**Background**

The wrist of an industrial robot is driven through a toothed belt from inside the forearm. The robot's maker needs the drive for it as one ready unit: an AC servo motor with holding brake, absolute encoder, toothed pulley and a way of tensioning the belt. It is a middle-priced product, and 4,000 are needed a year.

**Goals**

- 100 W from a 200 V servo amplifier: 0.318 Nm rated at 3,000 rpm, 0.955 Nm peak, 6,000 rpm at most, both ways.
- Without power, the shaft is held against the rated torque. The brake releases on 24 V, and still does at 21.6 V with the motor hot.
- Absolute position to 17 bits a turn over RS-485. Turns are counted on the robot's 3.6 V cell when the power is off.
- The pulley bears 78 N across the shaft and 54 N along it, toward the motor.
- Belt tension is set by shifting the unit at least 3 mm.

**Constraints**

- Belt: S4.5M, 7 mm wide, on 30 teeth; its middle runs 7.75 mm in front of the robot's mounting face.
- That face has a 60 mm opening round the shaft and three M4 threads. From the shaft they lie at (14, 34.5), (-35.5, 6.5) and (14, -34.5) mm; x is the direction of tensioning.
- Room: 15 mm in front of the face and 150 mm behind it. From 10 mm behind the face on, the housing passes a channel 45 mm high, reaching 25 mm to the -x side and 40 mm to the +x side of the shaft. Leads may run outside it.
- Two leads with 5.5 mm jackets leave toward the pulley; pull and twist on them must not reach the joints inside.
- At most 1 kg.
- IP55, except at the shaft opening.
- All metal housing parts are earthed.
- The aluminium forearm takes up heat; the air reaches 40 °C.

# The design

**What the wrist asks of the shaft**

Thirty teeth of 4.5 mm give a pitch radius of 21.5 mm, so the belt pulls 0.955 / 0.0215 = 44 N at peak torque. The 78 N side load is larger and sizes shaft and bearings. The brake must hold 0.318 Nm, and the encoder must keep its reading gap while the motor warms up.

**Decisions**

1. **A 40 mm body, with everything in line.** The next common servo face, 60 mm, does not pass a 45 mm channel. So the body is 40 mm square, and stator, brake and encoder stand behind one another in 128 mm. The lead caps stand on the +x side, where the channel is wider.

2. **Five housing sections instead of one tube.** In a tube, the brake would be assembled blind at the bottom of a deep bore. With sections it is built on the shaft in sight, and its housing slides over it afterwards. Spigots of 35.98 mm in 36 mm bores align the sections (35.38 in 35.4 at the front flange), and two M3 x 100 screws clamp them. A spring pin across each joint clocks the sections and carries earth through the sealant.

3. **A separate plate for tensioning.** The robot's screws lie 36 to 37 mm from the shaft, outside the body. A flange cast with arms would reach them, but would need a far larger die. A 4 mm S235 plate is laser-cut without tooling. Its slots, 8 x 4.5 mm, let an M4 screw travel 4 mm. At a friction of 0.15, holding 78 N takes 520 N of clamping, and the 54 N that push the plate off the robot's face add to it: 574 N in all, little for three M4 screws. Two M4 screws hold the motor to it. The plate also has two spare M4 threads on the motor's bolt circle and one in a lug.

4. **Twelve separate teeth, ten poles.** In a one-piece stator the wire would have to pass slot openings of about 1.1 mm. Separate teeth are wound from outside and then slid together. The bore is 21 mm and the stack 26.25 mm. Rated torque asks for a shear in the air gap of 0.318 / (π/2 x 0.021² x 0.02625) = 17.5 kPa, moderate for NdFeB magnets; peak asks for three times that. I estimate 0.33 Nm at 0.91 A and 0.99 Nm at 2.8 A. At 6,000 rpm a 2.45 g magnet pulls outward with 0.00245 x 0.0088 x 628² = 8.5 N, which glue and an aramid band hold.

5. **Heat goes into the arm.** A phase has 6.7 ohms cold and 8.5 at 90 °C, so copper loss is 3 x 0.91² x 8.5 = 21 W; with iron and brake I estimate 30 W. The frame is shrunk over the teeth, and resin fills the slots. There is no temperature sensor in the winding: the amplifier has to guard it by calculation. Whether the buyer's amplifier can is still to be asked.

6. **The rear bearing locates the shaft.** The code disc runs 0.35 mm from its grating. If the front bearing located the shaft, 92.5 mm of steel in aluminium would shift the disc by 92.5 x 11e-6 x 60 = 0.06 mm for 60 K. So both rings of a sealed 626 are clamped, about 10 mm from the disc, and a 608 in front floats on a wave washer with 27 N of preload.
   - The front bearing carries 78 x 107.75 / 92.5 = 91 N, small for a 608. The rear one carries 13 N, plus 54 + 27 = 81 N along the shaft.
   - Bending stress is highest at the 7.6 mm relief behind the front seat: 1,157 Nmm / 43 mm³ = 27 MPa. Even trebled by the notch, that is far below the 250 MPa or so that C45 bears in rotating bending.

7. **A brake with two friction faces.** Six springs of about 15 N press a disc between armature and back plate, at a mean radius of 10.7 mm: 2 x 90 x 0.0107 x 0.3 = 0.58 Nm. A single face would hold 0.29 Nm and fail. At a friction of 0.2 two faces still hold 0.38 Nm. Armature, disc and spacers set the 0.1 mm gap; their tolerances and the plating make it 0.04 to 0.14 mm. The rear bearing's seal keeps lining dust from the optics.

8. **A pulley that fits in 15 mm.** The shaft ends inside the pulley, and the M4 screw lies in a recess. The key is 2 x 2 mm: the seat for a 3 mm key, 1.8 mm deep, would leave 0.2 mm over the M4 thread; this one leaves 0.8 mm. At peak torque its flank bears 239 N / (6 x 0.8 mm²) = 50 MPa.

9. **Leads that can be pulled.** A brass sleeve crimped on each jacket is trapped between ribs of its cap. A rubber bush with a 5.2 mm bore seals the 5.5 mm jacket. Flat gaskets are squeezed by 20 to 23%, down to solid stops. The brake's pair passes the centre bracket in insulating sleeves, apart from the phases.

**Making 4,000 a year**

- Front flange, both brackets and encoder base: die-cast A380, with draft and cored pockets; seats, joint faces and holes are machined.
- Stator frame and brake housing: 6063 from one extrusion die, cut to length and bored.
- Laminations: 900 a motor, 3.6 million a year, so a progressive die stacks them.
- End insulators, cover and caps: moulded PBT-GF30. Bushes: moulded NBR.
- Shaft, rotor core, brake pot, spacers, hubs and pulley: turned. The shaft's seats are ground.
- Armature and back plate: laser-cut, then ground flat. Friction disc: moulded bakelite, faced to thickness.
- Tension plate, bearing retainer and gaskets: laser-cut. Pulley flanges: stamped and staked on. Brake springs: coiled. Circuit boards: FR4.
- Bought: bearings, magnets, winding wire, brake coil, optics, screws, keys, pins, plugs.

**Assembly**

1. Insulate and wind the teeth, join them round a mandrel, and solder on the ring board and the power lead's phase wires.
2. Push the stator into the warm frame and pour the resin.
3. Insert the rotor from the front; add key, wave washer and front flange.
4. Screw the brake pot to the centre bracket and slide both over the shaft. Add springs, spacers, armature, hub, friction disc and back plate.
5. Fit brake housing and rear bracket, and tighten the tie screws.
6. Fit encoder base and disc hub. Centre the disc on the turning shaft, bond it, and add the board.
7. Plug in the encoder lead and close the cover. Connect earth and brake, then fit the caps.
8. Screw on the plate, then the pulley.

For service, the pulley comes off with one screw. The encoder's wires lie in a loop, so the cover lifts far enough to reach their plug.

**Check against the brief**

- Torque and speed: to be tested; estimated at 0.33 and 0.99 Nm, 4% over the need. If the test shows less, the stack must grow. At 6,000 rpm the motor generates about 131 V between phases, below the amplifier's 200 V.
- Holding 0.318 Nm: to be tested. It needs a friction of at least 0.17, or 0.18 with springs 8% weak, and the bakelite disc must prove that; if it fails, it needs another lining.
- Release at 21.6 V, hot: to be tested. I estimate 113 N of pull at the widest new gap against 97 N from springs 8% stronger than nominal. The margin is thin, and wear widens a gap that cannot be adjusted. If the pull falls with the square of the gap, it is used up at 0.14 x √(113 / 97) = 0.15 mm, after 0.01 mm of wear. So the magnet must become stronger, or the gap adjustable, before production. This brake is for holding and for emergency stops, not for regular braking.
- 17 bits and turn counting: to be tested. The board carries only optics and a socket; RS-485 driver, 3.3 V supply and turn counter aren't in the model yet and have to be designed first. Tolerances and bearing play can take up to 0.26 of the 0.35 mm reading gap.
- Pulley loads: met, 91 N on the front bearing, 81 N along the rear one and 27 MPa in the shaft.
- Tensioning: met, 4 mm.
- Belt and mounting face: met. The 7.5 mm toothing has its middle 11.75 - 4 = 7.75 mm in front of the face, and the slots are centred on the three threads. The motor screws end 0.1 mm proud of the plate, inside the 60 mm opening.
- Room in front and behind: met, 13.3 and 132 mm.
- Channel: met, 40 mm high; with belt travel 22 mm to one side and 33.2 mm to the other.
- Leads: direction met; pull and twist to be tested.
- Mass: met by estimate, 0.9 kg; to be weighed.
- IP55: to be tested. The shaft opening has only the bearing's shield.
- Earthing: met, by a ring terminal and four pins; resistance to be measured.
- Heat: to be tested. I estimate a winding at 90 °C on the arm, but 120 °C on the plate alone in free air, so the motor should not run at its rating off the robot.
- Price: not costed.

design.py (build123d, millimetres) builds the pieces and their assembly, and ends with product, the parts list, where each made piece names the folder of its shop programs. Its other words: bodies: what moves as one, the first standing still; joins: how the copies of a body hold; joints: a tree, each at 0 in the pose drawn; after: joints that move first; stops: copies that meet at the end of a range; springs: their two ends; cables: drawn only; order: each copy with the way it comes from, and how far; show: about six seconds of the product at work; stands: false if it is held, hung or bolted down; mounted: what a wall, door or bench holds; part_of: the larger machine; in_place: wound, tied or threaded where it sits; yearly: how many are made in a year; spec: the ratings, loads, sizes and flows of such a product; drives: what moves each axis; tolerances: datums, sizes and fits that matter, by piece. Part 1 of 3:

FILE: design.py
"""100 W AC servo motor with holding brake, absolute encoder, toothed pulley and belt tension plate.

The motor's own frame: z runs along the shaft from the flange face toward the encoder,
+x is the side of the leads, +y the side of the label. Names that end in _Z are stations along z.
"""

import math
from functools import cache

from build123d import *


# ---- Body section
BODY = 40
CORNER_R = 3.5
FLUTE = 7.75  # two opposite corners are fluted, so that a key reaches the flange screws
FLUTE_R = 4
RIDGE_R = 1.5
BORE_D = 36
SPIGOT_PLAY = 0.02
LEAD_IN = 0.3
EXTRUDED_BORE = 34.8
SAW_STOCK = 0.6
CAST_STOCK = 0.5
CAST_DRAFT = 1.5
CORE_DRAFT = 3
CAST_FILLET = 0.8
TIE_PCD = 44
TIE_ANGLES = (45, 225)
TIE_D = 3
TIE_L = 100
TIE_HOLE = 3.4
BOND_PIN = (2, 6)  # ISO 8752; one across each joint clocks the sections and earths them through the sealant
BOND_PIN_AT = (-17.4, -10.6)
BOND_PIN_DEPTH = 3.4
KEY_GROOVE_ANGLES = (60, 240)  # the stator's resin keys into these
KEY_GROOVE_W = 2

# ---- Stations
BODY_L = 128
FLANGE_T = 5
FRAME_L = 39.5
CENTRE_T = 8.5
HOUSING_L = 44
REAR_T = 4
GASKET_T = 1
GASKET_SQUEEZE = 0.2
STOP_H = GASKET_T - GASKET_SQUEEZE  # cover and encoder cap stand on stops of this height
FRAME_Z = FLANGE_T
CENTRE_Z = FRAME_Z + FRAME_L
HOUSING_Z = CENTRE_Z + CENTRE_T
REAR_Z = HOUSING_Z + HOUSING_L
GASKET_Z = REAR_Z + REAR_T
COVER_Z = GASKET_Z + STOP_H

# ---- Front flange: the usual 40 mm servo face, pilot 30 h7, two holes of 4.3 on a 46 circle
PILOT_D = 30
PILOT_H = 2.5
MOUNT_PCD = 46
MOUNT_ANGLES = (135, 315)
MOUNT_HOLE = 4.3
FRONT_BEARING = (8, 22, 7)  # 608: bore, outside, width; it floats in its seat
BALL_SHARE = 0.28  # a ball's radius over the bearing's radial depth
WAVE_WASHER = (15.8, 21.6, 0.2)  # inside, outside, strip; it preloads both bearings with 27 N
WAVE_FITTED = 1.3
WAVE_PRELOAD = 0.2
LIP_HOLE = 13
FRONT_SPIGOT_H = 2
FRONT_POCKET = (13.3, 16.3, 3)  # cored ring: inner radius, outer radius, floor

# ---- Stator: twelve teeth for ten poles
TEETH = 12
TOOTH_ANGLE = 360 / TEETH
STATOR_BORE = 21
STATOR_SHRINK = 0.03
LAMINATION_T = 0.35
LAMINATIONS = 75
STACK_L = LAMINATIONS * LAMINATION_T
STACK_Z = 11.2
STACK_END_Z = STACK_Z + STACK_L
STOP_BORE_D = 35.4  # the stack rests on this shoulder in the frame
YOKE_X = 15.9
TOOTH_W = 2.8
SHOE_W = 4.4
SHOE_X = (10.7, 11.2)  # where the pole shoe begins and ends its taper
TONGUE_AT = 17.25
TONGUE_R = 0.35
TONGUE_PLAY = 0.02
INTERLOCK = (0.9, 0.15)  # diameter, height; by these the sheets are stacked in the die
INTERLOCKS = ((12.2, 0), (15.4, 0))
PEG_X = 17.15  # behind the tooth's root, where the flux has parted
PEG_HOLE = 0.9
PEG_D = 0.8
PEG_L = 1
LEG_PLAY = 0.05
SLOT_PAPER = 0.15
COIL_X = (SHOE_X[1] + SLOT_PAPER, YOKE_X - SLOT_PAPER)
COIL_HEAD = 2.4  # twelve layers of wire, 0.228 over its enamel; the slot holds 169 turns
COIL_GAP = SLOT_PAPER  # the paper is folded over each side of the coil, and parts the phases
COIL_CORNER_R = 1.5
SADDLE_H = 0.8
SADDLE_W = TOOTH_W + 2 * SLOT_PAPER
SADDLE_R = 0.5
CHEEK_T = 0.8
CHEEK_W = 5.4
INSULATOR_H = 3.5
BLOCK_H = 2.5
BLOCK_W = 7.8
BLOCK_R = 17.6
BOARD_REST_W = 2.4
PIN_R = 16.7
PIN_ANGLE = TOOTH_ANGLE / 4
PIN_W = 0.5  # square wire, stitched into a round hole: only its corners bite
PIN_CORNER_R = 0.04
PIN_D = 0.68  # over the corners
PIN_HOLE = 0.62
PIN_L = 4
PIN_POINT = 0.3
RING_BOARD_Z = STACK_END_Z + INSULATOR_H
RING_BOARD_T = 1
RING_BOARD_OD = 35.7
RING_BOARD_ID = 21.6
TAB_W = 9.6
TAB_X = 25.6
TERMINAL_X = 23.8
TERMINAL_PITCH = 3
BOARD_HOLE = 0.9
CORE_D = 1.3  # a phase or earth core of the power lead
RESIN_Z = (7.5, 42.8)
RESIN_NOSE = (TAB_X + 0.8, 43.6)  # reach and rear face; it buries the tab and the lead's three joints
NOTCH_W = 10.4  # lets the board's tab out of the frame
NOTCH_Z = 40

# ---- Rotor
POLES = 10
AIR_GAP = 0.3
BAND_T = 0.1
MAGNET_R = STATOR_BORE / 2 - AIR_GAP - BAND_T
MAGNET_EDGE = 2.3
MAGNET_SPAN = 33
MAGNET_L = 26
CORE_OD = 15
CORE_BORE = 10
CORE_BREAKS = (0.3, 0.1)  # inside, outside
CORE_PRESS = 0.025
GLUE_PLAY = 0.1

# ---- Centre bracket
CENTRE_SPIGOT_H = 1.5
CENTRE_STEP_H = 2
CENTRE_WALL = 3
CENTRE_ROOM_D = 33.2
BRAKE_PILOT_D = 14
BRAKE_PILOT_H = 1.5
BRAKE_MOUNT_PCD = 21
BRAKE_MOUNT_ANGLES = (60, 180, 300)
BRAKE_LEAD_HOLE = 3
BRAKE_WAY = (3.7, 48.4)  # y and z at which the brake's pair leaves, away from the phases
M25_HOLE = 2.8
EARTH_Z = 47.2
EARTH_Y = -2.6
EARTH_ANGLE = 110  # the terminal lies across, between the stator's resin and the brake's pair
EARTH_WASHER = (2.6, 5.1, 0.6)  # DIN 127, M2.5
CENTRE_PAD_W = 16  # milled flush with the frame, under the power cap
LEAD_SLEEVE = (2.3, 2.9, 8)  # inside, outside, length
SPLICE = (2.4, 1.8, 6)  # width, thickness, length
SPLICES = [(RESIN_NOSE[0] + SPLICE[1] / 2, y) for y in (1.2, -1.4)]  # bedded in silicone on the stator's resin
SPLICE_Z = 39.7

# ---- Brake: 24 V, 6 W, spring-applied; 0.58 N m at a friction of 0.3, and still 0.38 at 0.2
BRAKE_Z = HOUSING_Z + CENTRE_STEP_H
BRAKE_D = 35
POT_L = 23
POT_BORE = 9.8
POT_GROOVE = (16.5, 25.2, 19)  # inside, outside, depth
POTTING = 0.2
BRAKE_PCD = 30
BRAKE_SCREW_ANGLES = (0, 120, 240)
BRAKE_THREAD_L = 7.3
BRAKE_DRILL_L = 8.6
SPRING_ANGLES = (30, 90, 150, 210, 270, 330)
SPRING_POCKET = (3.2, 10)
SPRING_OD = 3
SPRING_WIRE = 0.5
SPRING_COILS = 12
SPRING_FREE = 14.5
BRAKE_GAP = 0.1
SPRING_FITTED = SPRING_POCKET[1] + BRAKE_GAP
BRAKE_PLATE_T = 2.8
ARMATURE_BORE = 10
BACK_PLATE_BORE = 18
LINING_D = 24.6
LINING_STOCK = 0.2  # both faces and the square are finished, since they set the gap and the backlash
LINING_T = 4
LINING_RELIEF = 0.3  # inside the back plate's bore, so that the rim alone rubs
LINING_PLAY = 0.05
LINING_CORNER_R = 1
LINING_DRAFT = 1
SPACER_D = 4.4
SPACER_BORE = 2.6
SPACER_PLAY = 0.2
SPACER_RELIEF = 0.3  # the armature bears on the spacers with the flanks of its notches only
SPACER_BREAK = 0.1
SPACER_L = BRAKE_GAP + BRAKE_PLATE_T + LINING_T
HUB_SQUARE = 12  # key steel DIN 6880, h9
HUB_CORNER_D = 15.5
HUB_NOSE_D = 11.4  # a cone from here leads the friction disc on
HUB_BORE = 8
HUB_PRESS = 0.02
HUB_L = 8
HUB_BREAK = 0.3
HUB_CLEAR = 1.2  # to the closed armature: the sections' lengths and the lining's wear take half of it
HUB_KEY = (2, 6)  # DIN 6885 A, 2 x 2 x 6
HUB_KEY_ANGLE = 45  # the keyway points into a corner
POT_END_Z = BRAKE_Z + POT_L
ARMATURE_Z = POT_END_Z + BRAKE_GAP
LINING_Z = ARMATURE_Z + BRAKE_PLATE_T
BACK_PLATE_Z = LINING_Z + LINING_T
HUB_Z = LINING_Z + HUB_CLEAR

# ---- Rear bracket
REAR_BEARING = (6, 19, 6)  # 626, sealed against the lining's dust; both its rings are clamped, so it locates the shaft next to the code disc
REAR_BEARING_Z = 93
REAR_BEARING_END_Z = REAR_BEARING_Z + REAR_BEARING[2]
RETAINER = (16, 31, 2)  # inside, outside, sheet
RETAINER_PCD = 24
RETAINER_ANGLES = (30, 150, 270)
RETAINER_NIP = 0.2  # the bearing stands this far out of its boss
REAR_BOSS_D = 24
REAR_BOSS_H = REAR_Z - REAR_BEARING_Z - RETAINER_NIP
REAR_LOBE_D = 5
REAR_SPIGOT_H = 2
REAR_SPIGOT_ID = 32.6
REAR_SHAFT_HOLE = 15.5  # bored with the bearing's seat; it centres the encoder
REAR_RECESS = 0.5
TIE_SEAT_D = 6

# ---- Encoder
BASE_Z = GASKET_Z - REAR_RECESS
BASE_D = 33
BASE_PLAY = 0.4
BASE_T = 2.5
BASE_HOLE = 9.6
BASE_PILOT_H = 1.2
POST_PCD = 27.2
POST_ANGLES = (60, 180, 300)
POST_D = 4.6
POST_H = 12
DOWEL_ANGLES = (30, 210)  # two more posts, whose dowels locate the board
DOWEL = (2, 6)  # ISO 2338 m6
DOWEL_DRILL = 1.9
DOWEL_PROUD = 1.8
DOWEL_DEPTHS = (4.6, 5.4)  # reamed, drilled
DOWEL_BOARD_HOLE = 2.05
M2_HOLE = 2.3
TRACK_R = 8.5  # lamp, code track, grating and detector lie on this radius
LAMP_ANGLE = 120
LAMP_Z = 102.5
LAMP_FLANGE_T = 1
LAMP_LEAD_R = 13.6
LAMP_LEAD_PITCH = 2.54
LAMP_LEAD = 0.5
LAMP_HOLE = 0.9
LAMP_WAY = (4.8, 15)  # width, reach
TOWER = (3.05, 6.4, 6.3)  # bore, outside, height
ENCODER_BOARD_Z = BASE_Z + POST_H
ENCODER_BOARD_D = 32
ENCODER_BOARD_T = 1.6
DETECTOR = (3.9, 4.9, 1.6)
GRATING = (3.6, 4.6, 0.7)
ENCODER_GAP = 0.35  # between disc and grating; the sizes that set it, and the bearing's own play, take 0.26 at most
DISC_D = 21
DISC_BORE = 10
DISC_T = 1
DISC_PLAY = 0.3  # room to centre the track on the turning shaft before the disc is bonded
DISC_Z = ENCODER_BOARD_Z - DETECTOR[2] - GRATING[2] - ENCODER_GAP - DISC_T
DISC_HUB_Z = REAR_BEARING_END_Z  # its screw draws it against the bearing's inner ring
DISC_HUB_D = 8.6
DISC_HUB_BORE = 5
DISC_HUB_L = 11.5
DISC_HUB_WEB = (6, 7.5)  # from, to
DISC_FLANGE = (12, 1.2)  # diameter, thickness
COUNT_MAGNET = (5, 8, 1.5)  # inside, outside, thickness
SOCKET_AT = (10, 0)
SOCKET = (2.9, 9, 4.25)  # JST SH, seven ways, top entry
INNER_PLUG = (1.9, 8, 3)  # the nose of the SHR-07V housing
PLUG_BACK = (2.8, 8, 2)

# ---- Encoder cover
COVER_L = BODY_L - COVER_Z
COVER_WALL = 1.5
COVER_DRAFT = 0.6
COVER_EDGE_R = 1
INSIDE_R = 0.5
COVER_SCREWS = ((9.5, 17), (-9.5, -17))
COVER_COLUMN_D = 5.4
COVER_NOTCH = (6.4, 2.5, 25)  # width at the floor, depth, slope of the sides
PAD_X = 20.1
PAD_W = 26
WINDOW = (8.4, 121.5, 125)  # width, from, to
TAPPING_PILOT = (1.8, 6.6)  # diameter, depth; blind, so that no water follows the screw
STOP_RIB = (1, 1.8)  # width, depth
STOP_RIBS = ((90, 2.5), (90, -5.5), (270, 2.5), (270, -5.5))  # which wall, and how far along it
RIB_CORE_Z = (121.3, 124.6)
CAP_RIB = (4.4, 12.6, 115.3)  # width, inner face, start

# ---- Lead caps and bushes
CAP_WALL = 1.3
CAP_CORNER_R = 2.3
CAP_DRAFT = 2
POWER_GASKET_T = 1.5  # thick enough for the step where it crosses from the frame to the centre bracket
POWER_STOP_H = 1.15
POWER_GASKET_LIP = 0.3
POWER_GASKET_FORK = (6.2, 21)  # width, span; the forks find the cap's stops
POWER_CAP_X = BODY / 2 + POWER_STOP_H
ENCODER_CAP_X = PAD_X + STOP_H
POWER_CAP_Z = 38.5
POWER_CAP = (-10.5, 13, 14.4, 10)  # front, rear, width, height
POWER_EAR_Y = 9.5
POWER_EAR = (5.2, 2)  # width, thickness
POWER_RIBS = (-4.6, 3.6)
POWER_RIB = (1.2, 9, 8.4)  # thickness, reach, height
ENCODER_CAP_Z = 118  # its screws stand in the middle of the gasket
ENCODER_CAP_Y = 2.4
ENCODER_CAP = (-6.5, 9, 22, 9.1)
ENCODER_CAP_R = (2, 4.5, 1.5)  # front edge, rear edge, side edges
ENCODER_FOOT = (-14, 1.5)  # front, thickness
ENCODER_GASKET_FRONT = -8.5  # ahead of it the foot stands on the cover
TOE_RIM = 1
WELL_Y = 7.5
WELL_D = 4.8
WELL_FLOOR = 2.6
WELL_WALL = 1
CAP_STOP_D = 4
CAP_HOLE = 2.5
LEAD_D = 5.5
BUSH_W = 7.4
BUSH_AXIS = 3.5
BUSH_BORE = 5.2  # tight on the jacket
BUSH_NOSE = (8.2, 1.5)  # width, length; the cap's wall stands between nose and collar
BUSH_GROOVE = CAP_WALL + 0.3
BUSH_COLLAR = (8.6, 1.5)
BUSH_SQUEEZE = 0.15
BUSH_AT = CAP_WALL + 0.2  # from the cap's front to the collar
LEAD_GRIP = (7, 3)  # across flats, length; crimped into the jacket, it passes pull, push and twist to the cap's ribs
GRIP_BORE = 5.2
GRIP_RIB = 1.1
GRIP_WEB = (0.8, 1.4)  # thickness, distance from the middle
GRIP_PLAY = 0.1
GRIP_AT = BUSH_AT + BUSH_COLLAR[1] + GRIP_RIB + 2 * GRIP_PLAY
JACKET_END = GRIP_AT + LEAD_GRIP[1] + 0.6

# ---- Tension plate
PLATE_T = 4
PLATE_HALF_W = 24.5
PLATE_HALF_H = 42
PLATE_CHAMFER = 3
ARM = (-2.5, 16.5, 44.5)  # lower edge, upper edge, end
LUG = (13.5, 17.5, 25, 29.5)  # root, lower corner, upper edge, end
LUG_HOLE = (26, 20.5)
RAKE = (-12.5, 40)  # where the raked edge starts, and its angle
SLOT = (8, 4.5)
SLOTS = ((14, 34.5), (-35.5, 6.5), (14, -34.5))  # the belt is tensioned on these, under screws of the robot
PLATE_THREAD_ANGLES = (45, 135, 225, 315)

# ---- Pulley: 30 teeth for a belt of 4.5 mm pitch
BELT_PITCH = 4.5
PULLEY_TEETH = 30
PITCH_R = PULLEY_TEETH * BELT_PITCH / math.tau
PULLEY_OD = 42.2
BELT_TOOTH_W = 2.93  # S4.5M belt: each flank is an arc about the other's foot on the pitch line
GROOVE_FLANK_R = 3
GROOVE_ROOT_R = 1.1  # a round root, where a form hob leaves a flatter one
GROOVE_TIP_R = 0.4
TEETH_Z = (-15.5, -8)
RIM_SEAT_D = 34
RIM_SEAT_L = 1.8
RECESS_D = 28
RECESS_Z = -11
NOSE_D = 12
RIM_D = 47
RIM_T = 1
RIM_PLAY = 0.2
RIM_KNEE = 4
RIM_DISH = 10
STAKES = 5
STAKE_START = 6
STAKE_SPAN = 10
STAKE_REACH = 1
LIP_REACH = 0.3

# ---- Shaft
SHAFT_D = 8
SHAFT_Z = (-10.5, 104)  # it ends inside the pulley's bore, 0.5 short of the recess
COLLAR_D = 11
NECK_D = 9
TAIL_D = 7.9
SEAT_SHORT = 0.3  # the rear bearing overhangs its seat, so that the disc hub clamps it
BEARING_PRESS = 0.005  # within k6
SLIP_PLAY = 0.01  # pulley, disc hub and tension plate slide on
RELIEF = (1, 0.2)  # width and depth at each ground shoulder
END_THREAD = (4, 8.5, 10.5)  # size, thread depth, drill depth
TAIL_THREAD = (2.5, 6.5, 8)
CENTRE_HOLE_D = 3
KEY = (2, 8)  # DIN 6885 A, 2 x 2 x 8
KEY_Z = -5.5
HUB_KEY_Z = HUB_Z + (RELIEF[0] + HUB_L) / 2
KEYSEAT_DEPTH = 1.2
KEYWAY_DEPTH = 1
SPRING_WASHER = (4.1, 7.6, 0.9)  # DIN 127, M4
END_WASHER = (4.3, 12, 1)  # ISO 7093, M4

# ---- Stickers, left blank
FILM_T = 0.1
LABEL = (20, 35.5)
LABEL_AT = (4, 26.5)
STICKER_D = 8
STICKER_AT = (-0.7, 49)

AXIS_HEIGHT = PLATE_HALF_H
COARSE_PITCH = {2: 0.4, 2.5: 0.45, 3: 0.5, 4: 0.7}
CAP_HEAD = {2: (3.8, 1.5), 2.5: (4.5, 2), 3: (5.5, 2.5), 4: (7, 3)}  # ISO 4762: head, key
ON_FLOOR = (Align.CENTER, Align.CENTER, Align.MIN)
HANGING = (Align.CENTER, Align.CENTER, Align.MAX)


def tan(degrees):
    return math.tan(math.radians(degrees))


def polar(radius, degrees):
    return radius * math.cos(math.radians(degrees)), radius * math.sin(math.radians(degrees))


def on_circle(diameter, angles):
    return [polar(diameter / 2, a) for a in angles]


def tap_drill(size):
    return round(size - COARSE_PITCH[size], 2)


# ---------------------------------------------------------------- sketches


def profile(*points):
    """Half the section of a round piece, as (radius, z)."""
    with BuildSketch(Plane.XZ) as half:
        with BuildLine():
            Polyline(*points, close=True)
        make_face()
    return half.sketch


def sleeve(bore, outside, length, inner_break=LEAD_IN, outer_break=LEAD_IN):
    """Half the section of a ring with its edges broken."""
    r, R, a, b = bore / 2, outside / 2, inner_break, outer_break
    points = [(r, a), (r + a, 0), (R - b, 0), (R, b), (R, length - b), (R - b, length), (r + a, length), (r, length - a)]
    return profile(*dict.fromkeys(points))


def rounded_polygon(corners, plane=Plane.XY):
    """An outline through (x, y, radius)."""
    with BuildSketch(plane) as outline:
        with BuildLine():
            Polyline(*[c[:2] for c in corners], close=True)
        make_face()
        for x, y, radius in corners:
            if radius:
                fillet(outline.vertices().sort_by_distance((x, y, 0))[0], radius)
    return outline.sketch


def body_section(inset=0.0, z=0.0):
    half, flute = BODY / 2 - inset, BODY / 2 - FLUTE - inset
    ridge = max(RIDGE_R - inset, 1)
    side = [(half, half, CORNER_R - inset), (-flute, half, ridge), (-flute, flute, FLUTE_R + inset), (-half, flute, ridge)]
    return rounded_polygon(side + [(-x, -y, r) for x, y, r in side], Plane.XY.offset(z))


def drafted_body(z, height, angle, inset=0.0):
    """A length of the body's section that narrows toward +z."""
    with BuildPart() as body:
        extrude(body_section(inset, z), amount=height, dir=(0, 0, 1))
        draft(body.faces().filter_by(Plane.XY, reverse=True), Plane.XY.offset(z), angle)
    return body.part


def key_grooves(width):
    with BuildSketch() as grooves:
        with Locations(*[Rot(0, 0, a) * Pos((BORE_D - KEY_GROOVE_W) / 2, 0) for a in KEY_GROOVE_ANGLES]):
            SlotCenterToCenter(KEY_GROOVE_W, width)
    return grooves.sketch


def extrusion_section(bore):
    """Stator frame and brake housing come from one die."""
    with BuildSketch() as section:
        add(body_section())
        Circle(bore / 2, mode=Mode.SUBTRACT)
        with Locations(*on_circle(TIE_PCD, TIE_ANGLES)):
            Circle(TIE_HOLE / 2, mode=Mode.SUBTRACT)
        add(key_grooves(KEY_GROOVE_W), mode=Mode.SUBTRACT)
    return section.sketch


def blind_hole(diameter, depth, point=140):
    """A drilled hole that opens at z = 0 and runs toward -z."""
    r = diameter / 2
    with BuildPart() as hole:
        revolve(profile((0, 0), (r, 0), (r, -depth), (0, -depth - r / tan(point / 2))), Axis.Z)
    return hole.part


def bond_pin_holes(length):
    """One in each end of a length of the extrusion."""
    with BuildPart() as holes:
        with Locations((*BOND_PIN_AT, length), Location((*BOND_PIN_AT, 0), (180, 0, 0))):
            add(blind_hole(BOND_PIN[0], BOND_PIN_DEPTH, 118))
    return holes.part


def blind_thread(size, thread_depth, drill_depth):
    """A tapped hole that opens at z = 0 and runs toward -z."""
    core = tap_drill(size) / 2
    with BuildPart() as hole:
        revolve(profile((0, 0), (size / 2, 0), (size / 2, -thread_depth), (core, -thread_depth), (core, -drill_depth), (0, -drill_depth - core / tan(70))), Axis.Z)
    return hole.part


# ---------------------------------------------------------------- housings


@cache
def front_flange_casting():
    s, seat, hole = CAST_STOCK, FRONT_BEARING[1] / 2 - CAST_STOCK, LIP_HOLE / 2 - CAST_STOCK
    inner, outer, floor = FRONT_POCKET
    spigot, pilot = STOP_BORE_D / 2 + s, PILOT_D / 2 + s
    top, lip, lean = FLANGE_T + FRONT_SPIGOT_H, s - WAVE_FITTED, tan(CORE_DRAFT)
    with BuildPart() as casting:
        with BuildSketch(Plane.XY.offset(-s)):
            RectangleRounded(BODY, BODY, CORNER_R)
        extrude(amount=FLANGE_T + 2 * s, taper=CAST_DRAFT)
        revolve(rounded_polygon([(0, -PILOT_H - s, 0), (pilot - PILOT_H * lean, -PILOT_H - s, 0), (pilot, -s, 1), (spigot, -s, 0), (spigot, FLANGE_T + s, 0), (spigot - FRONT_SPIGOT_H * lean, top, 0),
                                 (0, top, 0)], Plane.XZ), Axis.Z)
        # cored ring between bearing boss and spigot
        spread = (top - floor) * lean
        revolve(rounded_polygon([(inner, floor, 1), (outer - spread, floor, 1), (outer, top, 0), (inner - spread, top, 0)], Plane.XZ), Axis.Z, mode=Mode.SUBTRACT)
        # cored bearing seat
        revolve(rounded_polygon([(0, -PILOT_H - s, 0), (hole - 0.1, -PILOT_H - s, 0), (hole + 0.2, lip, 0), (seat - 0.3, lip, 1), (seat + 0.2, top, 0), (0, top, 0)], Plane.XZ), Axis.Z, mode=Mode.SUBTRACT)
    return casting.part


def make_front_flange():
    c, seat, hole = LEAD_IN, FRONT_BEARING[1] / 2, LIP_HOLE / 2
    pilot, spigot, top = (PILOT_D - SLIP_PLAY) / 2, (STOP_BORE_D - SPIGOT_PLAY) / 2, FLANGE_T + FRONT_SPIGOT_H
    with BuildPart() as flange:
        add(front_flange_casting())
        revolve(profile((hole, -PILOT_H), (pilot - c, -PILOT_H), (pilot, c - PILOT_H), (pilot, 0), (BODY, 0), (BODY, FLANGE_T), (spigot, FLANGE_T), (spigot, top - c),
                        (spigot - 2 * c, top + c), (seat + 2 * c, top + c), (seat, top - c), (seat, -WAVE_FITTED), (hole, -WAVE_FITTED)), Axis.Z, mode=Mode.INTERSECT)
        with Locations(*on_circle(MOUNT_PCD, MOUNT_ANGLES)):
            Hole(MOUNT_HOLE / 2)
        with Locations(*on_circle(TIE_PCD, TIE_ANGLES)):
            Hole(TIE_D / 2)
        with Locations((*BOND_PIN_AT, FLANGE_T)):
            add(blind_hole(BOND_PIN[0], BOND_PIN_DEPTH), mode=Mode.SUBTRACT)
    return flange.part


def make_stator_frame():
    c, bore, stop, shoulder = LEAD_IN, BORE_D / 2, STOP_BORE_D / 2, STACK_Z - FRAME_Z
    with BuildPart() as frame:
        extrude(extrusion_section(STOP_BORE_D), amount=FRAME_L)
        revolve(profile((0, 0), (stop + c, 0), (stop - 1, 1 + c), (stop - 1, shoulder), (bore, shoulder), (bore, FRAME_L - c), (bore + c, FRAME_L), (0, FRAME_L)), Axis.Z, mode=Mode.SUBTRACT)
        with Locations((BODY / 2, 0, NOTCH_Z - FRAME_Z)):
            Box(BODY / 2, NOTCH_W, FRAME_L, align=ON_FLOOR, mode=Mode.SUBTRACT)
        # M2 for the power cap
        with Locations(*[Location((BODY / 2, y, POWER_CAP_Z - FRAME_Z), (0, 90, 0)) for y in (POWER_EAR_Y, -POWER_EAR_Y)]):
            Hole(1, depth=BODY / 4)
        add(bond_pin_holes(FRAME_L), mode=Mode.SUBTRACT)
    return frame.part


@cache
def centre_bracket_casting():
    s, room, lean = CAST_STOCK, CENTRE_ROOM_D / 2, tan(CORE_DRAFT)
    spigot, top = BORE_D / 2 + s, CENTRE_T + CENTRE_STEP_H + s
    floor, hole = CENTRE_T + CENTRE_STEP_H - CENTRE_WALL, BRAKE_PILOT_D / 2 - s
    with BuildPart() as casting:
        add(drafted_body(-s, CENTRE_T + 2 * s, CAST_DRAFT))
        with BuildSketch(Plane.XY.offset(-s)):
            with Locations((BODY / 2 + s, 0)):
                Rectangle(BODY / 8, CENTRE_PAD_W, align=(Align.MAX, Align.CENTER))
        extrude(amount=CENTRE_T + 2 * s, taper=CAST_DRAFT)
        revolve(profile((0, -CENTRE_SPIGOT_H), (spigot - 0.1, -CENTRE_SPIGOT_H), (spigot, -s), (spigot - 0.1, CENTRE_T + s), (spigot - 0.2, top), (0, top)), Axis.Z)
        narrow = room - (floor + CENTRE_SPIGOT_H) * lean
        revolve(rounded_polygon([(0, -CENTRE_SPIGOT_H, 0), (room, -CENTRE_SPIGOT_H, 0), (narrow, floor, 1.5), (hole + 0.2, floor, 0), (hole - 0.1, top, 0), (0, top, 0)], Plane.XZ), Axis.Z, mode=Mode.SUBTRACT)
        # cored leads for the tie screws
        with Locations(*[(x, y, CENTRE_T / 2) for x, y in on_circle(TIE_PCD, TIE_ANGLES)]):
            for side in (0, 180):
                Cone(TIE_HOLE / 2 - 0.45, TIE_HOLE / 2 - 0.07, CENTRE_T / 2 + s, rotation=(side, 0, 0), align=ON_FLOOR, mode=Mode.SUBTRACT)
    return casting.part


def make_centre_bracket():
    c, spigot, hole = LEAD_IN, (BORE_D - SPIGOT_PLAY) / 2, BRAKE_PILOT_D / 2
    top = CENTRE_T + CENTRE_STEP_H
    with BuildPart() as bracket:
        add(centre_bracket_casting())
        revolve(profile((hole, -CENTRE_SPIGOT_H - c), (spigot - 2 * c, -CENTRE_SPIGOT_H - c), (spigot, c - CENTRE_SPIGOT_H), (spigot, 0), (BODY, 0), (BODY, CENTRE_T), (spigot, CENTRE_T),
                        (spigot, top - c), (spigot - c, top), (hole + c, top), (hole, top - c)), Axis.Z, mode=Mode.INTERSECT)
        split(bisect_by=Plane.YZ.offset(BODY / 2), keep=Keep.BOTTOM)
        with Locations(*on_circle(TIE_PCD, TIE_ANGLES)):
            Hole(TIE_HOLE / 2)
        with Locations(*on_circle(BRAKE_MOUNT_PCD, BRAKE_MOUNT_ANGLES)):
            Hole(M25_HOLE / 2)
        with Locations((BRAKE_MOUNT_PCD / 2, 0)):
            Hole(BRAKE_LEAD_HOLE / 2)
        with Locations(BOND_PIN_AT):
            Hole(BOND_PIN[0] / 2)
        with Locations(Location((BODY / 2, BRAKE_WAY[0], BRAKE_WAY[1] - CENTRE_Z), (0, 90, 0))):
            Hole(BRAKE_LEAD_HOLE / 2, depth=BODY / 8)
        # M2.5 for the earth terminal
        with Locations(Location((BODY / 2, EARTH_Y, EARTH_Z - CENTRE_Z), (0, 90, 0))):
            Hole(1.25, depth=BODY / 8)
    return bracket.part


def make_brake_housing():
    c, bore = LEAD_IN, BORE_D / 2
    with BuildPart() as housing:
        extrude(extrusion_section(STOP_BORE_D), amount=HOUSING_L)
        revolve(profile((0, 0), (bore + c, 0), (bore, c), (bore, HOUSING_L - c), (bore + c, HOUSING_L), (0, HOUSING_L)), Axis.Z, mode=Mode.SUBTRACT)
        add(bond_pin_holes(HOUSING_L), mode=Mode.SUBTRACT)
    return housing.part


REAR_POCKET_FLOOR = REAR_BEARING_END_Z - REAR_Z
RETAINER_SCREWS = on_circle(RETAINER_PCD, RETAINER_ANGLES)


@cache
def rear_bracket_casting():
    s, lean = CAST_STOCK, tan(CORE_DRAFT)
    spigot, inside, boss, lobe = BORE_D / 2 + s, REAR_SPIGOT_ID / 2, REAR_BOSS_D / 2, REAR_LOBE_D / 2
    seat, hole, end = REAR_BEARING[1] / 2 - s, REAR_SHAFT_HOLE / 2 - s, -REAR_BOSS_H - s
    with BuildPart() as casting:
        add(drafted_body(-s, REAR_T + 2 * s, CAST_DRAFT))
        revolve(profile((inside, -REAR_SPIGOT_H), (spigot - 0.1, -REAR_SPIGOT_H), (spigot, -s), (inside - 0.2, -s)), Axis.Z)
        revolve(rounded_polygon([(0, end, 0), (boss, end, 0), (boss + REAR_BOSS_H * lean, -s, 1), (boss + 2, -s, 0), (boss + 2, 0, 0), (0, 0, 0)], Plane.XZ), Axis.Z)
        # lobes for the retainer's screws
        with Locations(*[(x, y, end) for x, y in RETAINER_SCREWS]):
            Cone(lobe, lobe + REAR_BOSS_H * lean, REAR_BOSS_H, align=ON_FLOOR)
        floor = REAR_POCKET_FLOOR - s
        revolve(rounded_polygon([(0, end, 0), (seat + 0.2, end, 0), (seat - 0.2, floor, 1), (hole + 0.1, floor, 0), (hole - 0.2, REAR_T + s, 0), (0, REAR_T + s, 0)], Plane.XZ), Axis.Z, mode=Mode.SUBTRACT)
    return casting.part


def make_rear_bracket():
    c, spigot, seat, hole = LEAD_IN, (BORE_D - SPIGOT_PLAY) / 2, REAR_BEARING[1] / 2, REAR_SHAFT_HOLE / 2
    recess = REAR_T - REAR_RECESS
    with BuildPart() as bracket:
        add(rear_bracket_casting())
        revolve(profile((seat + c, -REAR_BOSS_H), (spigot - 2 * c, -REAR_BOSS_H), (spigot - 2 * c, -REAR_SPIGOT_H - c), (spigot, c - REAR_SPIGOT_H), (spigot, 0), (BODY, 0), (BODY, REAR_T),
                        (BASE_D / 2, REAR_T), (BASE_D / 2, recess), (hole, recess), (hole, REAR_POCKET_FLOOR), (seat, REAR_POCKET_FLOOR), (seat, c - REAR_BOSS_H)), Axis.Z, mode=Mode.INTERSECT)
        with Locations(*[(x, y, REAR_T) for x, y in on_circle(TIE_PCD, TIE_ANGLES)]):
            CounterBoreHole(TIE_HOLE / 2, TIE_SEAT_D / 2, REAR_RECESS)
        with Locations(*on_circle(POST_PCD, POST_ANGLES), *RETAINER_SCREWS):
            Hole(1)  # M2
        with Locations(*COVER_SCREWS):
            Hole(1.25)  # M2.5
        with Locations(BOND_PIN_AT):
            Hole(BOND_PIN[0] / 2)
    return bracket.part


def make_bearing_retainer():
    inside, outside, sheet = RETAINER
    with BuildPart() as retainer:
        Cylinder(outside / 2, sheet, align=ON_FLOOR)
        Hole(inside / 2)
        with Locations(*RETAINER_SCREWS):
            Hole(M2_HOLE / 2)
    return retainer.part


# ---------------------------------------------------------------- stator


def lamination_outline():
    outer, bore, half = (BORE_D + STATOR_SHRINK) / 2, STATOR_BORE / 2, TOOTH_ANGLE / 2
    side = [(math.sqrt(bore**2 - (SHOE_W / 2) ** 2), SHOE_W / 2), (SHOE_X[0], SHOE_W / 2), (SHOE_X[1], TOOTH_W / 2), (YOKE_X, TOOTH_W / 2), (YOKE_X, YOKE_X * tan(half)), polar(outer, half)]
    other = [(x, -y) for x, y in side]
    with BuildSketch() as outline:
        with BuildLine():
            Polyline(*side)
            ThreePointArc(side[-1], (outer, 0), other[-1])
            Polyline(*other)
            ThreePointArc(other[0], (bore, 0), side[0])
        make_face()
        with Locations(polar(TONGUE_AT, half)):
            Circle(TONGUE_R)
        with Locations(polar(TONGUE_AT, -half)):
            Circle(TONGUE_R + TONGUE_PLAY, mode=Mode.SUBTRACT)
    return outline.sketch


def make_stator_lamination():
    diameter, height = INTERLOCK
    with BuildPart() as lamination:
        extrude(lamination_outline(), amount=LAMINATION_T, dir=(0, 0, 1))
        with Locations((PEG_X, 0)):
            Hole(PEG_HOLE / 2)
        with Locations(*INTERLOCKS):
            Cylinder(diameter / 2, LAMINATION_T + height, align=ON_FLOOR)
            Cylinder(diameter / 2, height, align=ON_FLOOR, mode=Mode.SUBTRACT)
    return lamination.part


def make_end_lamination():
    """Pierced where the others are dimpled, it parts one stack from the next."""
    with BuildPart() as lamination:
        extrude(lamination_outline(), amount=LAMINATION_T, dir=(0, 0, 1))
        with Locations((PEG_X, 0)):
            Hole(PEG_HOLE / 2)
        with Locations(*INTERLOCKS):
            Hole(INTERLOCK[0] / 2)
    return lamination.part


PIN_PLACES = on_circle(2 * PIN_R, (PIN_ANGLE, -PIN_ANGLE))


@cache
def insulator_body():
    with BuildPart() as body:
        for width, height in ((BLOCK_W, BLOCK_H), (BOARD_REST_W, INSULATOR_H)):
            with BuildSketch():
                Circle(BLOCK_R)
                with Locations((COIL_X[1], 0)):
                    Rectangle(BLOCK_R, width, align=(Align.MIN, Align.CENTER), mode=Mode.INTERSECT)
            extrude(amount=height)
        half = SADDLE_W / 2
        extrude(rounded_polygon([(-half, 0, 0), (half, 0, 0), (half, SADDLE_H, SADDLE_R), (-half, SADDLE_H, SADDLE_R)], Plane.YZ.offset(COIL_X[0])), amount=COIL_X[1] - COIL_X[0])
        with Locations((COIL_X[0] - CHEEK_T / 2, 0)):
            Box(CHEEK_T, CHEEK_W, INSULATOR_H, align=ON_FLOOR)
        # two legs straddle the pole shoe, so that the insulator can't turn on its peg
        front, back, edge, shoe = COIL_X[0] - CHEEK_T, COIL_X[0], CHEEK_W / 2, SHOE_W / 2 + LEG_PLAY
        leg = [(front, edge), (front, shoe), (SHOE_X[0] + LEG_PLAY, shoe), (SHOE_X[1] - LEG_PLAY, half + LEG_PLAY), (back, half + LEG_PLAY), (back, edge)]
        for side in (1, -1):
            extrude(rounded_polygon([(x, side * y, 0) for x, y in leg]), amount=PEG_L, dir=(0, 0, -1))
    return body.part


def make_end_insulator():
    with BuildPart() as insulator:
        add(insulator_body())
        with Locations((PEG_X, 0)):
            Cylinder(PEG_D / 2, PEG_L, align=HANGING)
        with Locations(*[(x, y, SADDLE_H) for x, y in PIN_PLACES]):
            Cylinder(PIN_HOLE / 2, BLOCK_H, align=ON_FLOOR, mode=Mode.SUBTRACT)
    return insulator.part


@cache
def coil_body():
    """The wound shape with its two ends led round the pins; z = 0 is the middle of the stack."""
    head = STACK_L / 2 + SADDLE_H + COIL_HEAD
    with BuildPart() as body:
        for x in COIL_X:
            with BuildSketch(Plane.YZ.offset(x)):
                RectangleRounded(2 * (x * tan(TOOTH_ANGLE / 2) - COIL_GAP), 2 * head, COIL_CORNER_R)
        loft(ruled=True)
        with BuildSketch(Plane.XY.offset(STACK_L / 2 + BLOCK_H)):
            with Locations(*PIN_PLACES):
                Circle(PIN_D / 2 + 0.25)
                Rectangle(PIN_R - COIL_X[1], 0.3, align=(Align.MAX, Align.CENTER))
        extrude(amount=head - STACK_L / 2 - BLOCK_H)
    return body.part


def make_stator_coil():
    with BuildPart() as coil:
        add(coil_body())
        with BuildSketch(Plane.YZ):
            RectangleRounded(SADDLE_W, STACK_L + 2 * SADDLE_H, SADDLE_R)
        extrude(amount=BORE_D, mode=Mode.SUBTRACT)
        with Locations(*PIN_PLACES):
            Hole(PIN_D / 2)
    return coil.part


def make_terminal_pin():
    with BuildPart() as pin:
        with BuildSketch():
            RectangleRounded(PIN_W, PIN_W, PIN_CORNER_R)
        extrude(amount=PIN_L)
        revolve(profile((0, 0), (0.1, 0), (0.1 + PIN_POINT, PIN_POINT), (0.1 + PIN_POINT, PIN_L - PIN_POINT), (0.1, PIN_L), (0, PIN_L)), Axis.Z, mode=Mode.INTERSECT)
    return pin.part


TERMINALS = [(TERMINAL_X, k * TERMINAL_PITCH) for k in (-1, 0, 1)]  # U, V, W
PIN_ANGLES = [k * TOOTH_ANGLE + side * PIN_ANGLE for k in range(TEETH) for side in (1, -1)]


def ring_board_outline():
    with BuildSketch() as outline:
        Circle(RING_BOARD_OD / 2)
        Rectangle(TAB_X, TAB_W, align=(Align.MIN, Align.CENTER))
        fillet(outline.vertices().filter_by(lambda v: v.X > 0), 0.8)
        Circle(RING_BOARD_ID / 2, mode=Mode.SUBTRACT)
    return outline.sketch


def make_connection_board():
    with BuildPart() as board:
        extrude(ring_board_outline(), amount=RING_BOARD_T)
        with Locations(*on_circle(2 * PIN_R, PIN_ANGLES), *TERMINALS):
            Hole(BOARD_HOLE / 2)
    return board.part


def make_stator_encapsulation():
    """Resin poured in the frame, round a mandrel: it fills the slots and the frame's grooves, and buries all that is live; z = 0 is the flange face."""
    bore, outer, stop = STATOR_BORE / 2, BORE_D / 2 - SPIGOT_PLAY, STOP_BORE_D / 2 - SPIGOT_PLAY
    (reach, back), start, width = RESIN_NOSE, NOTCH_Z + SPIGOT_PLAY, NOTCH_W - 2 * SPIGOT_PLAY
    with BuildPart() as resin:
        revolve(profile((bore, RESIN_Z[0]), (stop, RESIN_Z[0]), (stop, STACK_END_Z), (outer, STACK_END_Z), (outer, RESIN_Z[1]), (bore, RESIN_Z[1])), Axis.Z)
        extrude(Pos(0, 0, RESIN_Z[0]) * key_grooves(KEY_GROOVE_W - 2 * SPIGOT_PLAY), amount=RESIN_Z[1] - RESIN_Z[0])
        spigot = BORE_D / 2 + 0.1
        nose = [(YOKE_X, start), (reach, start), (reach, back), (spigot, back), (spigot, RESIN_Z[1]), (YOKE_X, RESIN_Z[1])]
        extrude(rounded_polygon([(*p, 0) for p in nose], Plane.XZ), amount=width / 2, both=True)
        with Locations(*[(x, y, RING_BOARD_Z) for x, y in TERMINALS]):
            Cylinder(CORE_D / 2, RING_BOARD_Z - NOTCH_Z, align=HANGING, mode=Mode.SUBTRACT)
        with BuildSketch(Plane.XY.offset(STACK_Z)):
            Circle((BORE_D + STATOR_SHRINK) / 2)
            RegularPolygon(YOKE_X, TEETH, major_radius=False, rotation=TOOTH_ANGLE / 2, mode=Mode.SUBTRACT)
            with PolarLocations(0, TEETH):
                add(lamination_outline())
        extrude(amount=STACK_L, dir=(0, 0, 1), mode=Mode.SUBTRACT)
        with PolarLocations(0, TEETH):
            with Locations((0, 0, STACK_END_Z), Location((0, 0, STACK_Z), (180, 0, 0))):
                add(insulator_body(), mode=Mode.SUBTRACT)
            with Locations((0, 0, STACK_Z + STACK_L / 2)):
                add(coil_body(), mode=Mode.SUBTRACT)
        with Locations(*[(x, y, STACK_END_Z + SADDLE_H) for x, y in on_circle(2 * PIN_R, PIN_ANGLES)]):
            Cylinder(PIN_D / 2, PIN_L, align=ON_FLOOR, mode=Mode.SUBTRACT)
        extrude(Pos(0, 0, RING_BOARD_Z) * ring_board_outline(), amount=RING_BOARD_T, mode=Mode.SUBTRACT)
    return resin.part


# ---------------------------------------------------------------- rotor

# diameter, from, to, and the end at which a ground seat has its relief
SHAFT_STEPS = [
    (FRONT_BEARING[0] + BEARING_PRESS, SHAFT_Z[0], FRONT_BEARING[2], "rear"),
    (COLLAR_D, FRONT_BEARING[2], STACK_Z, None),
    (CORE_BORE + CORE_PRESS, STACK_Z, STACK_END_Z, "front"),
    (NECK_D, STACK_END_Z, HUB_Z, None),
    (HUB_BORE + HUB_PRESS, HUB_Z, HUB_Z + HUB_L, "front"),
    (TAIL_D, HUB_Z + HUB_L, REAR_BEARING_Z, None),
    (REAR_BEARING[0] + BEARING_PRESS, REAR_BEARING_Z, REAR_BEARING_END_Z - SEAT_SHORT, "front"),
    (DISC_HUB_BORE - SLIP_PLAY, REAR_BEARING_END_Z - SEAT_SHORT, SHAFT_Z[1], "front"),
]


def make_shaft():
    c, (width, depth), points = LEAD_IN, RELIEF, []
    for d, start, end, relief in SHAFT_STEPS:
        r = d / 2
        if relief == "rear":
            pulley = (SHAFT_D - SLIP_PLAY) / 2
            points += [(pulley - c, start), (pulley, start + c), (pulley, 0), (r, 0), (r, end - width), (r - depth, end - width), (r - depth, end)]
        elif relief == "front":
            points += [(r - depth, start), (r - depth, start + width), (r, start + width), (r, end - c), (r - c, end)]
        else:
            points += [(r, start), (r, end)]
    # a chamfer that would dip below the next step ends on it
    points = [(max(r, after[0]), z) if z == after[1] and before[0] > r else (r, z) for before, (r, z), after in zip([points[0], *points], points, [*points[1:], (0, None)])]
    centre = [(CENTRE_HOLE_D / 2, SHAFT_Z[1]), (0, SHAFT_Z[1] - CENTRE_HOLE_D / 2 / tan(30))]
    with BuildPart() as shaft:
        revolve(profile((0, SHAFT_Z[0]), *dict.fromkeys(points), *centre), Axis.Z)
        with Locations(Location((0, 0, SHAFT_Z[0]), (180, 0, 0))):
            add(blind_thread(*END_THREAD), mode=Mode.SUBTRACT)
        with Locations((0, 0, SHAFT_Z[1])):
            add(blind_thread(*TAIL_THREAD), mode=Mode.SUBTRACT)
        for (key_w, key_l), z in ((KEY, KEY_Z), (HUB_KEY, HUB_KEY_Z)):
            with BuildSketch(Plane((0, SHAFT_D / 2 - KEYSEAT_DEPTH, z), x_dir=(0, 0, 1), z_dir=(0, 1, 0))):
                SlotOverall(key_l, key_w)
            extrude(amount=key_w, mode=Mode.SUBTRACT)
    return shaft.part


def make_rotor_core():
    with BuildPart() as core:
        revolve(sleeve(CORE_BORE, CORE_OD, STACK_L, *CORE_BREAKS), Axis.Z)
    return core.part


def make_rotor_magnet():
    seat, half = CORE_OD / 2, MAGNET_SPAN / 2
    with BuildPart() as magnet:
        with BuildSketch():
            with BuildLine():
                ThreePointArc(polar(seat, -half), (seat, 0), polar(seat, half))
                Line(polar(seat, half), polar(seat + MAGNET_EDGE, half))
                ThreePointArc(polar(seat + MAGNET_EDGE, half), (MAGNET_R, 0), polar(seat + MAGNET_EDGE, -half))
                Line(polar(seat + MAGNET_EDGE, -half), polar(seat, -half))
            make_face()
        extrude(amount=MAGNET_L, dir=(0, 0, 1))
    return magnet.part


def make_ring(bore, outside, length, inner_break=0, outer_break=0):
    """Washers, sleeves, the band, the brake coil, the code disc and its magnet."""
    with BuildPart() as ring:
        revolve(sleeve(bore, outside, length, inner_break, outer_break), Axis.Z)
    return ring.part


def make_inner_ring(bearing, shoulder_d):
    bore, outside, width = bearing
    with BuildPart() as ring:
        revolve(sleeve(bore, shoulder_d, width, 0.2, 0), Axis.Z)
        with Locations((0, 0, width / 2)):
            Torus((bore + outside) / 4, BALL_SHARE * (outside - bore) / 2 + 0.02, mode=Mode.SUBTRACT)
    return ring.part


def make_outer_ring(bearing, shield_d):
    bore, outside, width = bearing
    ball, pitch_r = BALL_SHARE * (outside - bore) / 2, (bore + outside) / 4
    with BuildPart() as ring:
        revolve(sleeve(shield_d, outside, width, 0, LEAD_IN), Axis.Z)
        with Locations((0, 0, width / 2)):
            Cylinder(pitch_r + 0.7 * ball, width - 1, mode=Mode.SUBTRACT)
            Torus(pitch_r, ball)
    return ring.part


def make_wave_washer():
    """Three waves, drawn a little into the flange that it presses on."""
    inside, outside, strip = WAVE_WASHER
    rise, steps = WAVE_FITTED + WAVE_PRELOAD - strip, 36
    with BuildPart() as washer:
        for half in (0, steps // 2):
            for k in range(half, half + steps // 2 + 1):
                angle = k * 360 / steps
                middle = (*polar((inside + outside) / 4, angle), strip / 2 + rise * (1 - math.cos(math.radians(3 * angle))) / 2)
                with BuildSketch(Plane(middle, x_dir=(*polar(1, angle), 0), z_dir=(*polar(1, angle + 90), 0))):
                    Rectangle((outside - inside) / 2, strip)
            loft(ruled=True)
    return washer.part


# ---------------------------------------------------------------- brake


def make_brake_magnet_body():
    c, bore, outside, pilot = LEAD_IN, POT_BORE / 2, BRAKE_D / 2, (BRAKE_PILOT_D - SPIGOT_PLAY) / 2
    inner, outer, floor = POT_GROOVE[0] / 2, POT_GROOVE[1] / 2, POT_L - POT_GROOVE[2]
    with BuildPart() as pot:
        revolve(profile((bore, -BRAKE_PILOT_H), (pilot - c, -BRAKE_PILOT_H), (pilot, c - BRAKE_PILOT_H), (pilot, 0), (outside - c, 0), (outside, c), (outside, POT_L - c), (outside - c, POT_L),
                        (outer, POT_L), (outer, floor), (inner, floor), (inner, POT_L), (bore, POT_L)), Axis.Z)
        with Locations(*[(x, y, POT_L) for x, y in on_circle(BRAKE_PCD, SPRING_ANGLES)]):
            Hole(SPRING_POCKET[0] / 2, depth=SPRING_POCKET[1])
        with Locations(*[(x, y, POT_L) for x, y in on_circle(BRAKE_PCD, BRAKE_SCREW_ANGLES)]):
            add(blind_thread(2.5, BRAKE_THREAD_L, BRAKE_DRILL_L), mode=Mode.SUBTRACT)
        with Locations(*on_circle(BRAKE_MOUNT_PCD, BRAKE_MOUNT_ANGLES)):
            Hole(1.25)  # M2.5
        with Locations((BRAKE_MOUNT_PCD / 2, 0)):
            Hole(BRAKE_LEAD_HOLE / 2)
    return pot.part


def make_brake_armature():
    notch = SPACER_D + SPACER_PLAY
    with BuildPart() as armature:
        with BuildSketch() as outline:
            Circle(BRAKE_D / 2)
            with PolarLocations(BRAKE_PCD / 2 + notch / 2 - SPACER_RELIEF, len(BRAKE_SCREW_ANGLES), BRAKE_SCREW_ANGLES[0]):
                SlotCenterToCenter(notch, notch, mode=Mode.SUBTRACT)
            fillet(outline.vertices().filter_by(lambda v: abs(math.hypot(v.X, v.Y) - BRAKE_D / 2) < 0.01), 0.5)
            Circle(ARMATURE_BORE / 2, mode=Mode.SUBTRACT)
        extrude(amount=BRAKE_PLATE_T)
    return armature.part


def make_brake_back_plate():
    with BuildPart() as plate:
        Cylinder(BRAKE_D / 2, BRAKE_PLATE_T, align=ON_FLOOR)
        Hole(BACK_PLATE_BORE / 2)
        with Locations(*on_circle(BRAKE_PCD, BRAKE_SCREW_ANGLES)):
            Hole(M25_HOLE / 2)
    return plate.part


def make_brake_spacer():
    with BuildPart() as spacer:
        revolve(sleeve(SPACER_BORE, SPACER_D, SPACER_L, inner_break=0, outer_break=SPACER_BREAK), Axis.Z)
    return spacer.part


def make_brake_spring():
    return make_ring(SPRING_OD - 2 * SPRING_WIRE, SPRING_OD, SPRING_FITTED)

def make_friction_disc(stock=0.0):
    rim, relief, square, lean = LINING_D / 2, BACK_PLATE_BORE / 2, HUB_SQUARE + LINING_PLAY - 2 * stock, tan(LINING_DRAFT)
    face = [(0, LINING_RELIEF), (relief - LINING_RELIEF, LINING_RELIEF), (relief + stock, -stock)]
    with BuildPart() as disc:
        revolve(profile(*face, (rim - (LINING_T + stock) * lean, -stock), (rim + stock * lean, LINING_T + stock), *[(r, LINING_T - z) for r, z in reversed(face)]), Axis.Z)
        with BuildSketch():
            RectangleRounded(square, square, LINING_CORNER_R)
        extrude(amount=LINING_T, taper=LINING_DRAFT if stock else 0, mode=Mode.SUBTRACT)
    return disc.part


def make_brake_hub():
    c, bore, corner, nose = HUB_BREAK, HUB_BORE / 2, HUB_CORNER_D / 2, HUB_NOSE_D / 2
    with BuildPart() as hub:
        Box(HUB_SQUARE, HUB_SQUARE, HUB_L, align=ON_FLOOR)
        revolve(profile((bore, c), (bore + c, 0), (corner - c, 0), (corner, c), (corner, HUB_L - corner + nose), (nose, HUB_L), (bore + c, HUB_L), (bore, HUB_L - c)), Axis.Z, mode=Mode.INTERSECT)
        with BuildSketch():
            Rectangle(bore + KEYWAY_DEPTH, HUB_KEY[0], HUB_KEY_ANGLE, align=(Align.MIN, Align.CENTER))
        extrude(amount=HUB_L, mode=Mode.SUBTRACT)
    return hub.part


# ---------------------------------------------------------------- encoder

LAMP_AT = polar(TRACK_R, LAMP_ANGLE)
LAMP_LEADS = [tuple(Vector(LAMP_LEAD_R, side * LAMP_LEAD_PITCH / 2).rotate(Axis.Z, LAMP_ANGLE))[:2] for side in (1, -1)]


POSTS, DOWELS = on_circle(POST_PCD, POST_ANGLES), on_circle(POST_PCD, DOWEL_ANGLES)


@cache
def lamp_way():
    """Cored from below: the lamp's flange goes up against its ceiling, and its leads lie along it."""
    half, reach, bottom = LAMP_WAY[0] / 2, LAMP_WAY[1], -BASE_PILOT_H - CAST_STOCK
    with BuildPart() as way:
        with BuildSketch(Plane.XY.offset(bottom)):
            with Locations(Pos(LAMP_AT) * Rot(0, 0, LAMP_ANGLE) * Pos(-half, 0)):
                RectangleRounded(reach - TRACK_R + half, 2 * half, 1.5, align=(Align.MIN, Align.CENTER))
        extrude(amount=LAMP_Z + LAMP_FLANGE_T - BASE_Z - bottom, taper=CORE_DRAFT)
    return way.part


def cast_post(diameter, height, angle):
    """A drafted post with a fillet at its root, standing on z = 0."""
    top, root = diameter / 2, diameter / 2 + height * tan(angle)
    with BuildPart() as post:
        revolve(rounded_polygon([(0, -1, 0), (root + 1, -1, 0), (root + 1, 0, 0), (root, 0, CAST_FILLET), (top, height, 0), (0, height, 0)], Plane.XZ), Axis.Z)
    return post.part


@cache
def encoder_base_casting():
    s, (_, tower, height) = CAST_STOCK, TOWER
    rim, pilot, hole, end = (BASE_D - BASE_PLAY) / 2, REAR_SHAFT_HOLE / 2 + s, BASE_HOLE / 2 - s, -BASE_PILOT_H - s
    with BuildPart() as casting:
        revolve(profile((0, end), (pilot - 0.1, end), (pilot, -s), (BASE_D, -s), (BASE_D, BASE_T), (0, BASE_T)), Axis.Z)
        with Locations(*[(x, y, BASE_T) for x, y in POSTS + DOWELS]):
            add(cast_post(POST_D, POST_H + s - BASE_T, CAST_DRAFT))
        with Locations((*LAMP_AT, BASE_T)):
            add(cast_post(tower, height - BASE_T, CORE_DRAFT))
        # drafted rim and cored hole
        rise = POST_H + 2 * s
        revolve(profile((hole + 0.2, end), (rim, end), (rim, -s), (rim - rise * tan(CAST_DRAFT), POST_H + s), (hole - 0.6, POST_H + s)), Axis.Z, mode=Mode.INTERSECT)
        add(lamp_way(), mode=Mode.SUBTRACT)
    return casting.part


def make_encoder_base():
    c, pilot, hole = LEAD_IN, (REAR_SHAFT_HOLE - SPIGOT_PLAY) / 2, BASE_HOLE / 2
    reamed, drilled = DOWEL_DEPTHS
    with BuildPart() as base:
        add(encoder_base_casting())
        revolve(profile((hole, -BASE_PILOT_H), (pilot - c, -BASE_PILOT_H), (pilot, c - BASE_PILOT_H), (pilot, 0), (BODY, 0), (BODY, POST_H), (hole, POST_H)), Axis.Z, mode=Mode.INTERSECT)
        with Locations(*POSTS):
            Hole(M2_HOLE / 2)
        with Locations(*[(x, y, POST_H) for x, y in DOWELS]):
            Hole(DOWEL[0] / 2, depth=reamed)
            add(blind_hole(DOWEL_DRILL, drilled), mode=Mode.SUBTRACT)
        with Locations(LAMP_AT):
            Hole(TOWER[0] / 2)
    return base.part


def make_encoder_lamp():
    """A 3 mm lamp whose leads are bent out along +x and up to the board."""
    reach, low = LAMP_LEAD_R - TRACK_R, -0.8
    top = ENCODER_BOARD_Z + ENCODER_BOARD_T + 0.8 - LAMP_Z
    with BuildPart() as lamp:
        revolve(rounded_polygon([(0, 0, 0), (1.9, 0, 0), (1.9, LAMP_FLANGE_T, 0), (1.5, LAMP_FLANGE_T, 0), (1.5, 5.2, 1.4), (0, 5.2, 0)], Plane.XZ), Axis.Z)
        t = LAMP_LEAD / 2
        lead = [(-t, 0, 0), (-t, low, 0), (reach + t, low, 0), (reach + t, top, 0), (reach - t, top, 0), (reach - t, low + LAMP_LEAD, 0), (t, low + LAMP_LEAD, 0), (t, 0, 0)]
        for side in (1, -1):
            extrude(rounded_polygon(lead, Plane.XZ.offset(side * LAMP_LEAD_PITCH / 2)), amount=t, both=True)
    return lamp.part


def make_disc_hub():
    c, bore, body, flange, seat = HUB_BREAK, DISC_HUB_BORE / 2, DISC_HUB_D / 2, DISC_FLANGE[0] / 2, (DISC_BORE - DISC_PLAY) / 2
    shoulder, (web_from, web_to) = DISC_Z - DISC_HUB_Z, DISC_HUB_WEB
    head, pocket, floor = COUNT_MAGNET[0] / 2, (COUNT_MAGNET[1] + GLUE_PLAY) / 2, DISC_HUB_L - COUNT_MAGNET[2]
    with BuildPart() as hub:
        revolve(profile((bore, c), (bore + c, 0), (body - c, 0), (body, c), (body, shoulder - DISC_FLANGE[1]), (flange, shoulder - DISC_FLANGE[1]), (flange, shoulder), (seat, shoulder),
                        (seat, DISC_HUB_L - c), (seat - c, DISC_HUB_L), (pocket, DISC_HUB_L), (pocket, floor), (head, floor), (head, web_to), (M25_HOLE / 2, web_to),
                        (M25_HOLE / 2, web_from), (bore, web_from)), Axis.Z)
    return hub.part


def make_encoder_board():
    with BuildPart() as board:
        Cylinder(ENCODER_BOARD_D / 2, ENCODER_BOARD_T, align=ON_FLOOR)
        with Locations(*POSTS):
            Hole(M2_HOLE / 2)
        with Locations(*DOWELS):
            Hole(DOWEL_BOARD_HOLE / 2)
        with Locations(*LAMP_LEADS):
            Hole(LAMP_HOLE / 2)
    return board.part


def make_block(length, width, height):
    """Detector and grating."""
    with BuildPart() as block:
        Box(length, width, height, align=ON_FLOOR)
    return block.part


def make_board_plug():
    with BuildPart() as plug:
        Box(*INNER_PLUG, align=ON_FLOOR)
        with Locations((0, 0, INNER_PLUG[2])):
            Box(*PLUG_BACK, align=ON_FLOOR)
    return plug.part


def make_encoder_socket():
    with BuildPart() as socket:
        Box(*SOCKET, align=ON_FLOOR)
        with Locations((0, 0, SOCKET[2] - INNER_PLUG[2])):
            Box(*INNER_PLUG, align=ON_FLOOR, mode=Mode.SUBTRACT)
    return socket.part


# ---------------------------------------------------------------- cover, caps and seals


def cover_mouth():
    """The inside of the cover at its rim, with the two screw columns."""
    with BuildSketch() as mouth:
        add(body_section(COVER_WALL))
        for x, y in COVER_SCREWS:
            with Locations((x, y + math.copysign(COVER_COLUMN_D, y) / 2)):
                SlotCenterToCenter(COVER_COLUMN_D, COVER_COLUMN_D, rotation=90, mode=Mode.SUBTRACT)
    return mouth.sketch


def screw_notch(x, y, grow=0.0):
    """The recess in the cover's back for one screw head, open to the side."""
    width, depth, slope = COVER_NOTCH
    with BuildPart() as notch:
        with BuildSketch(Plane.XY.offset(COVER_L - depth - grow)):
            with Locations((x, y + math.copysign(width, y) / 2)):
                SlotCenterToCenter(width, width + grow, rotation=90)
        extrude(amount=depth + grow, taper=-slope)
    return notch.part
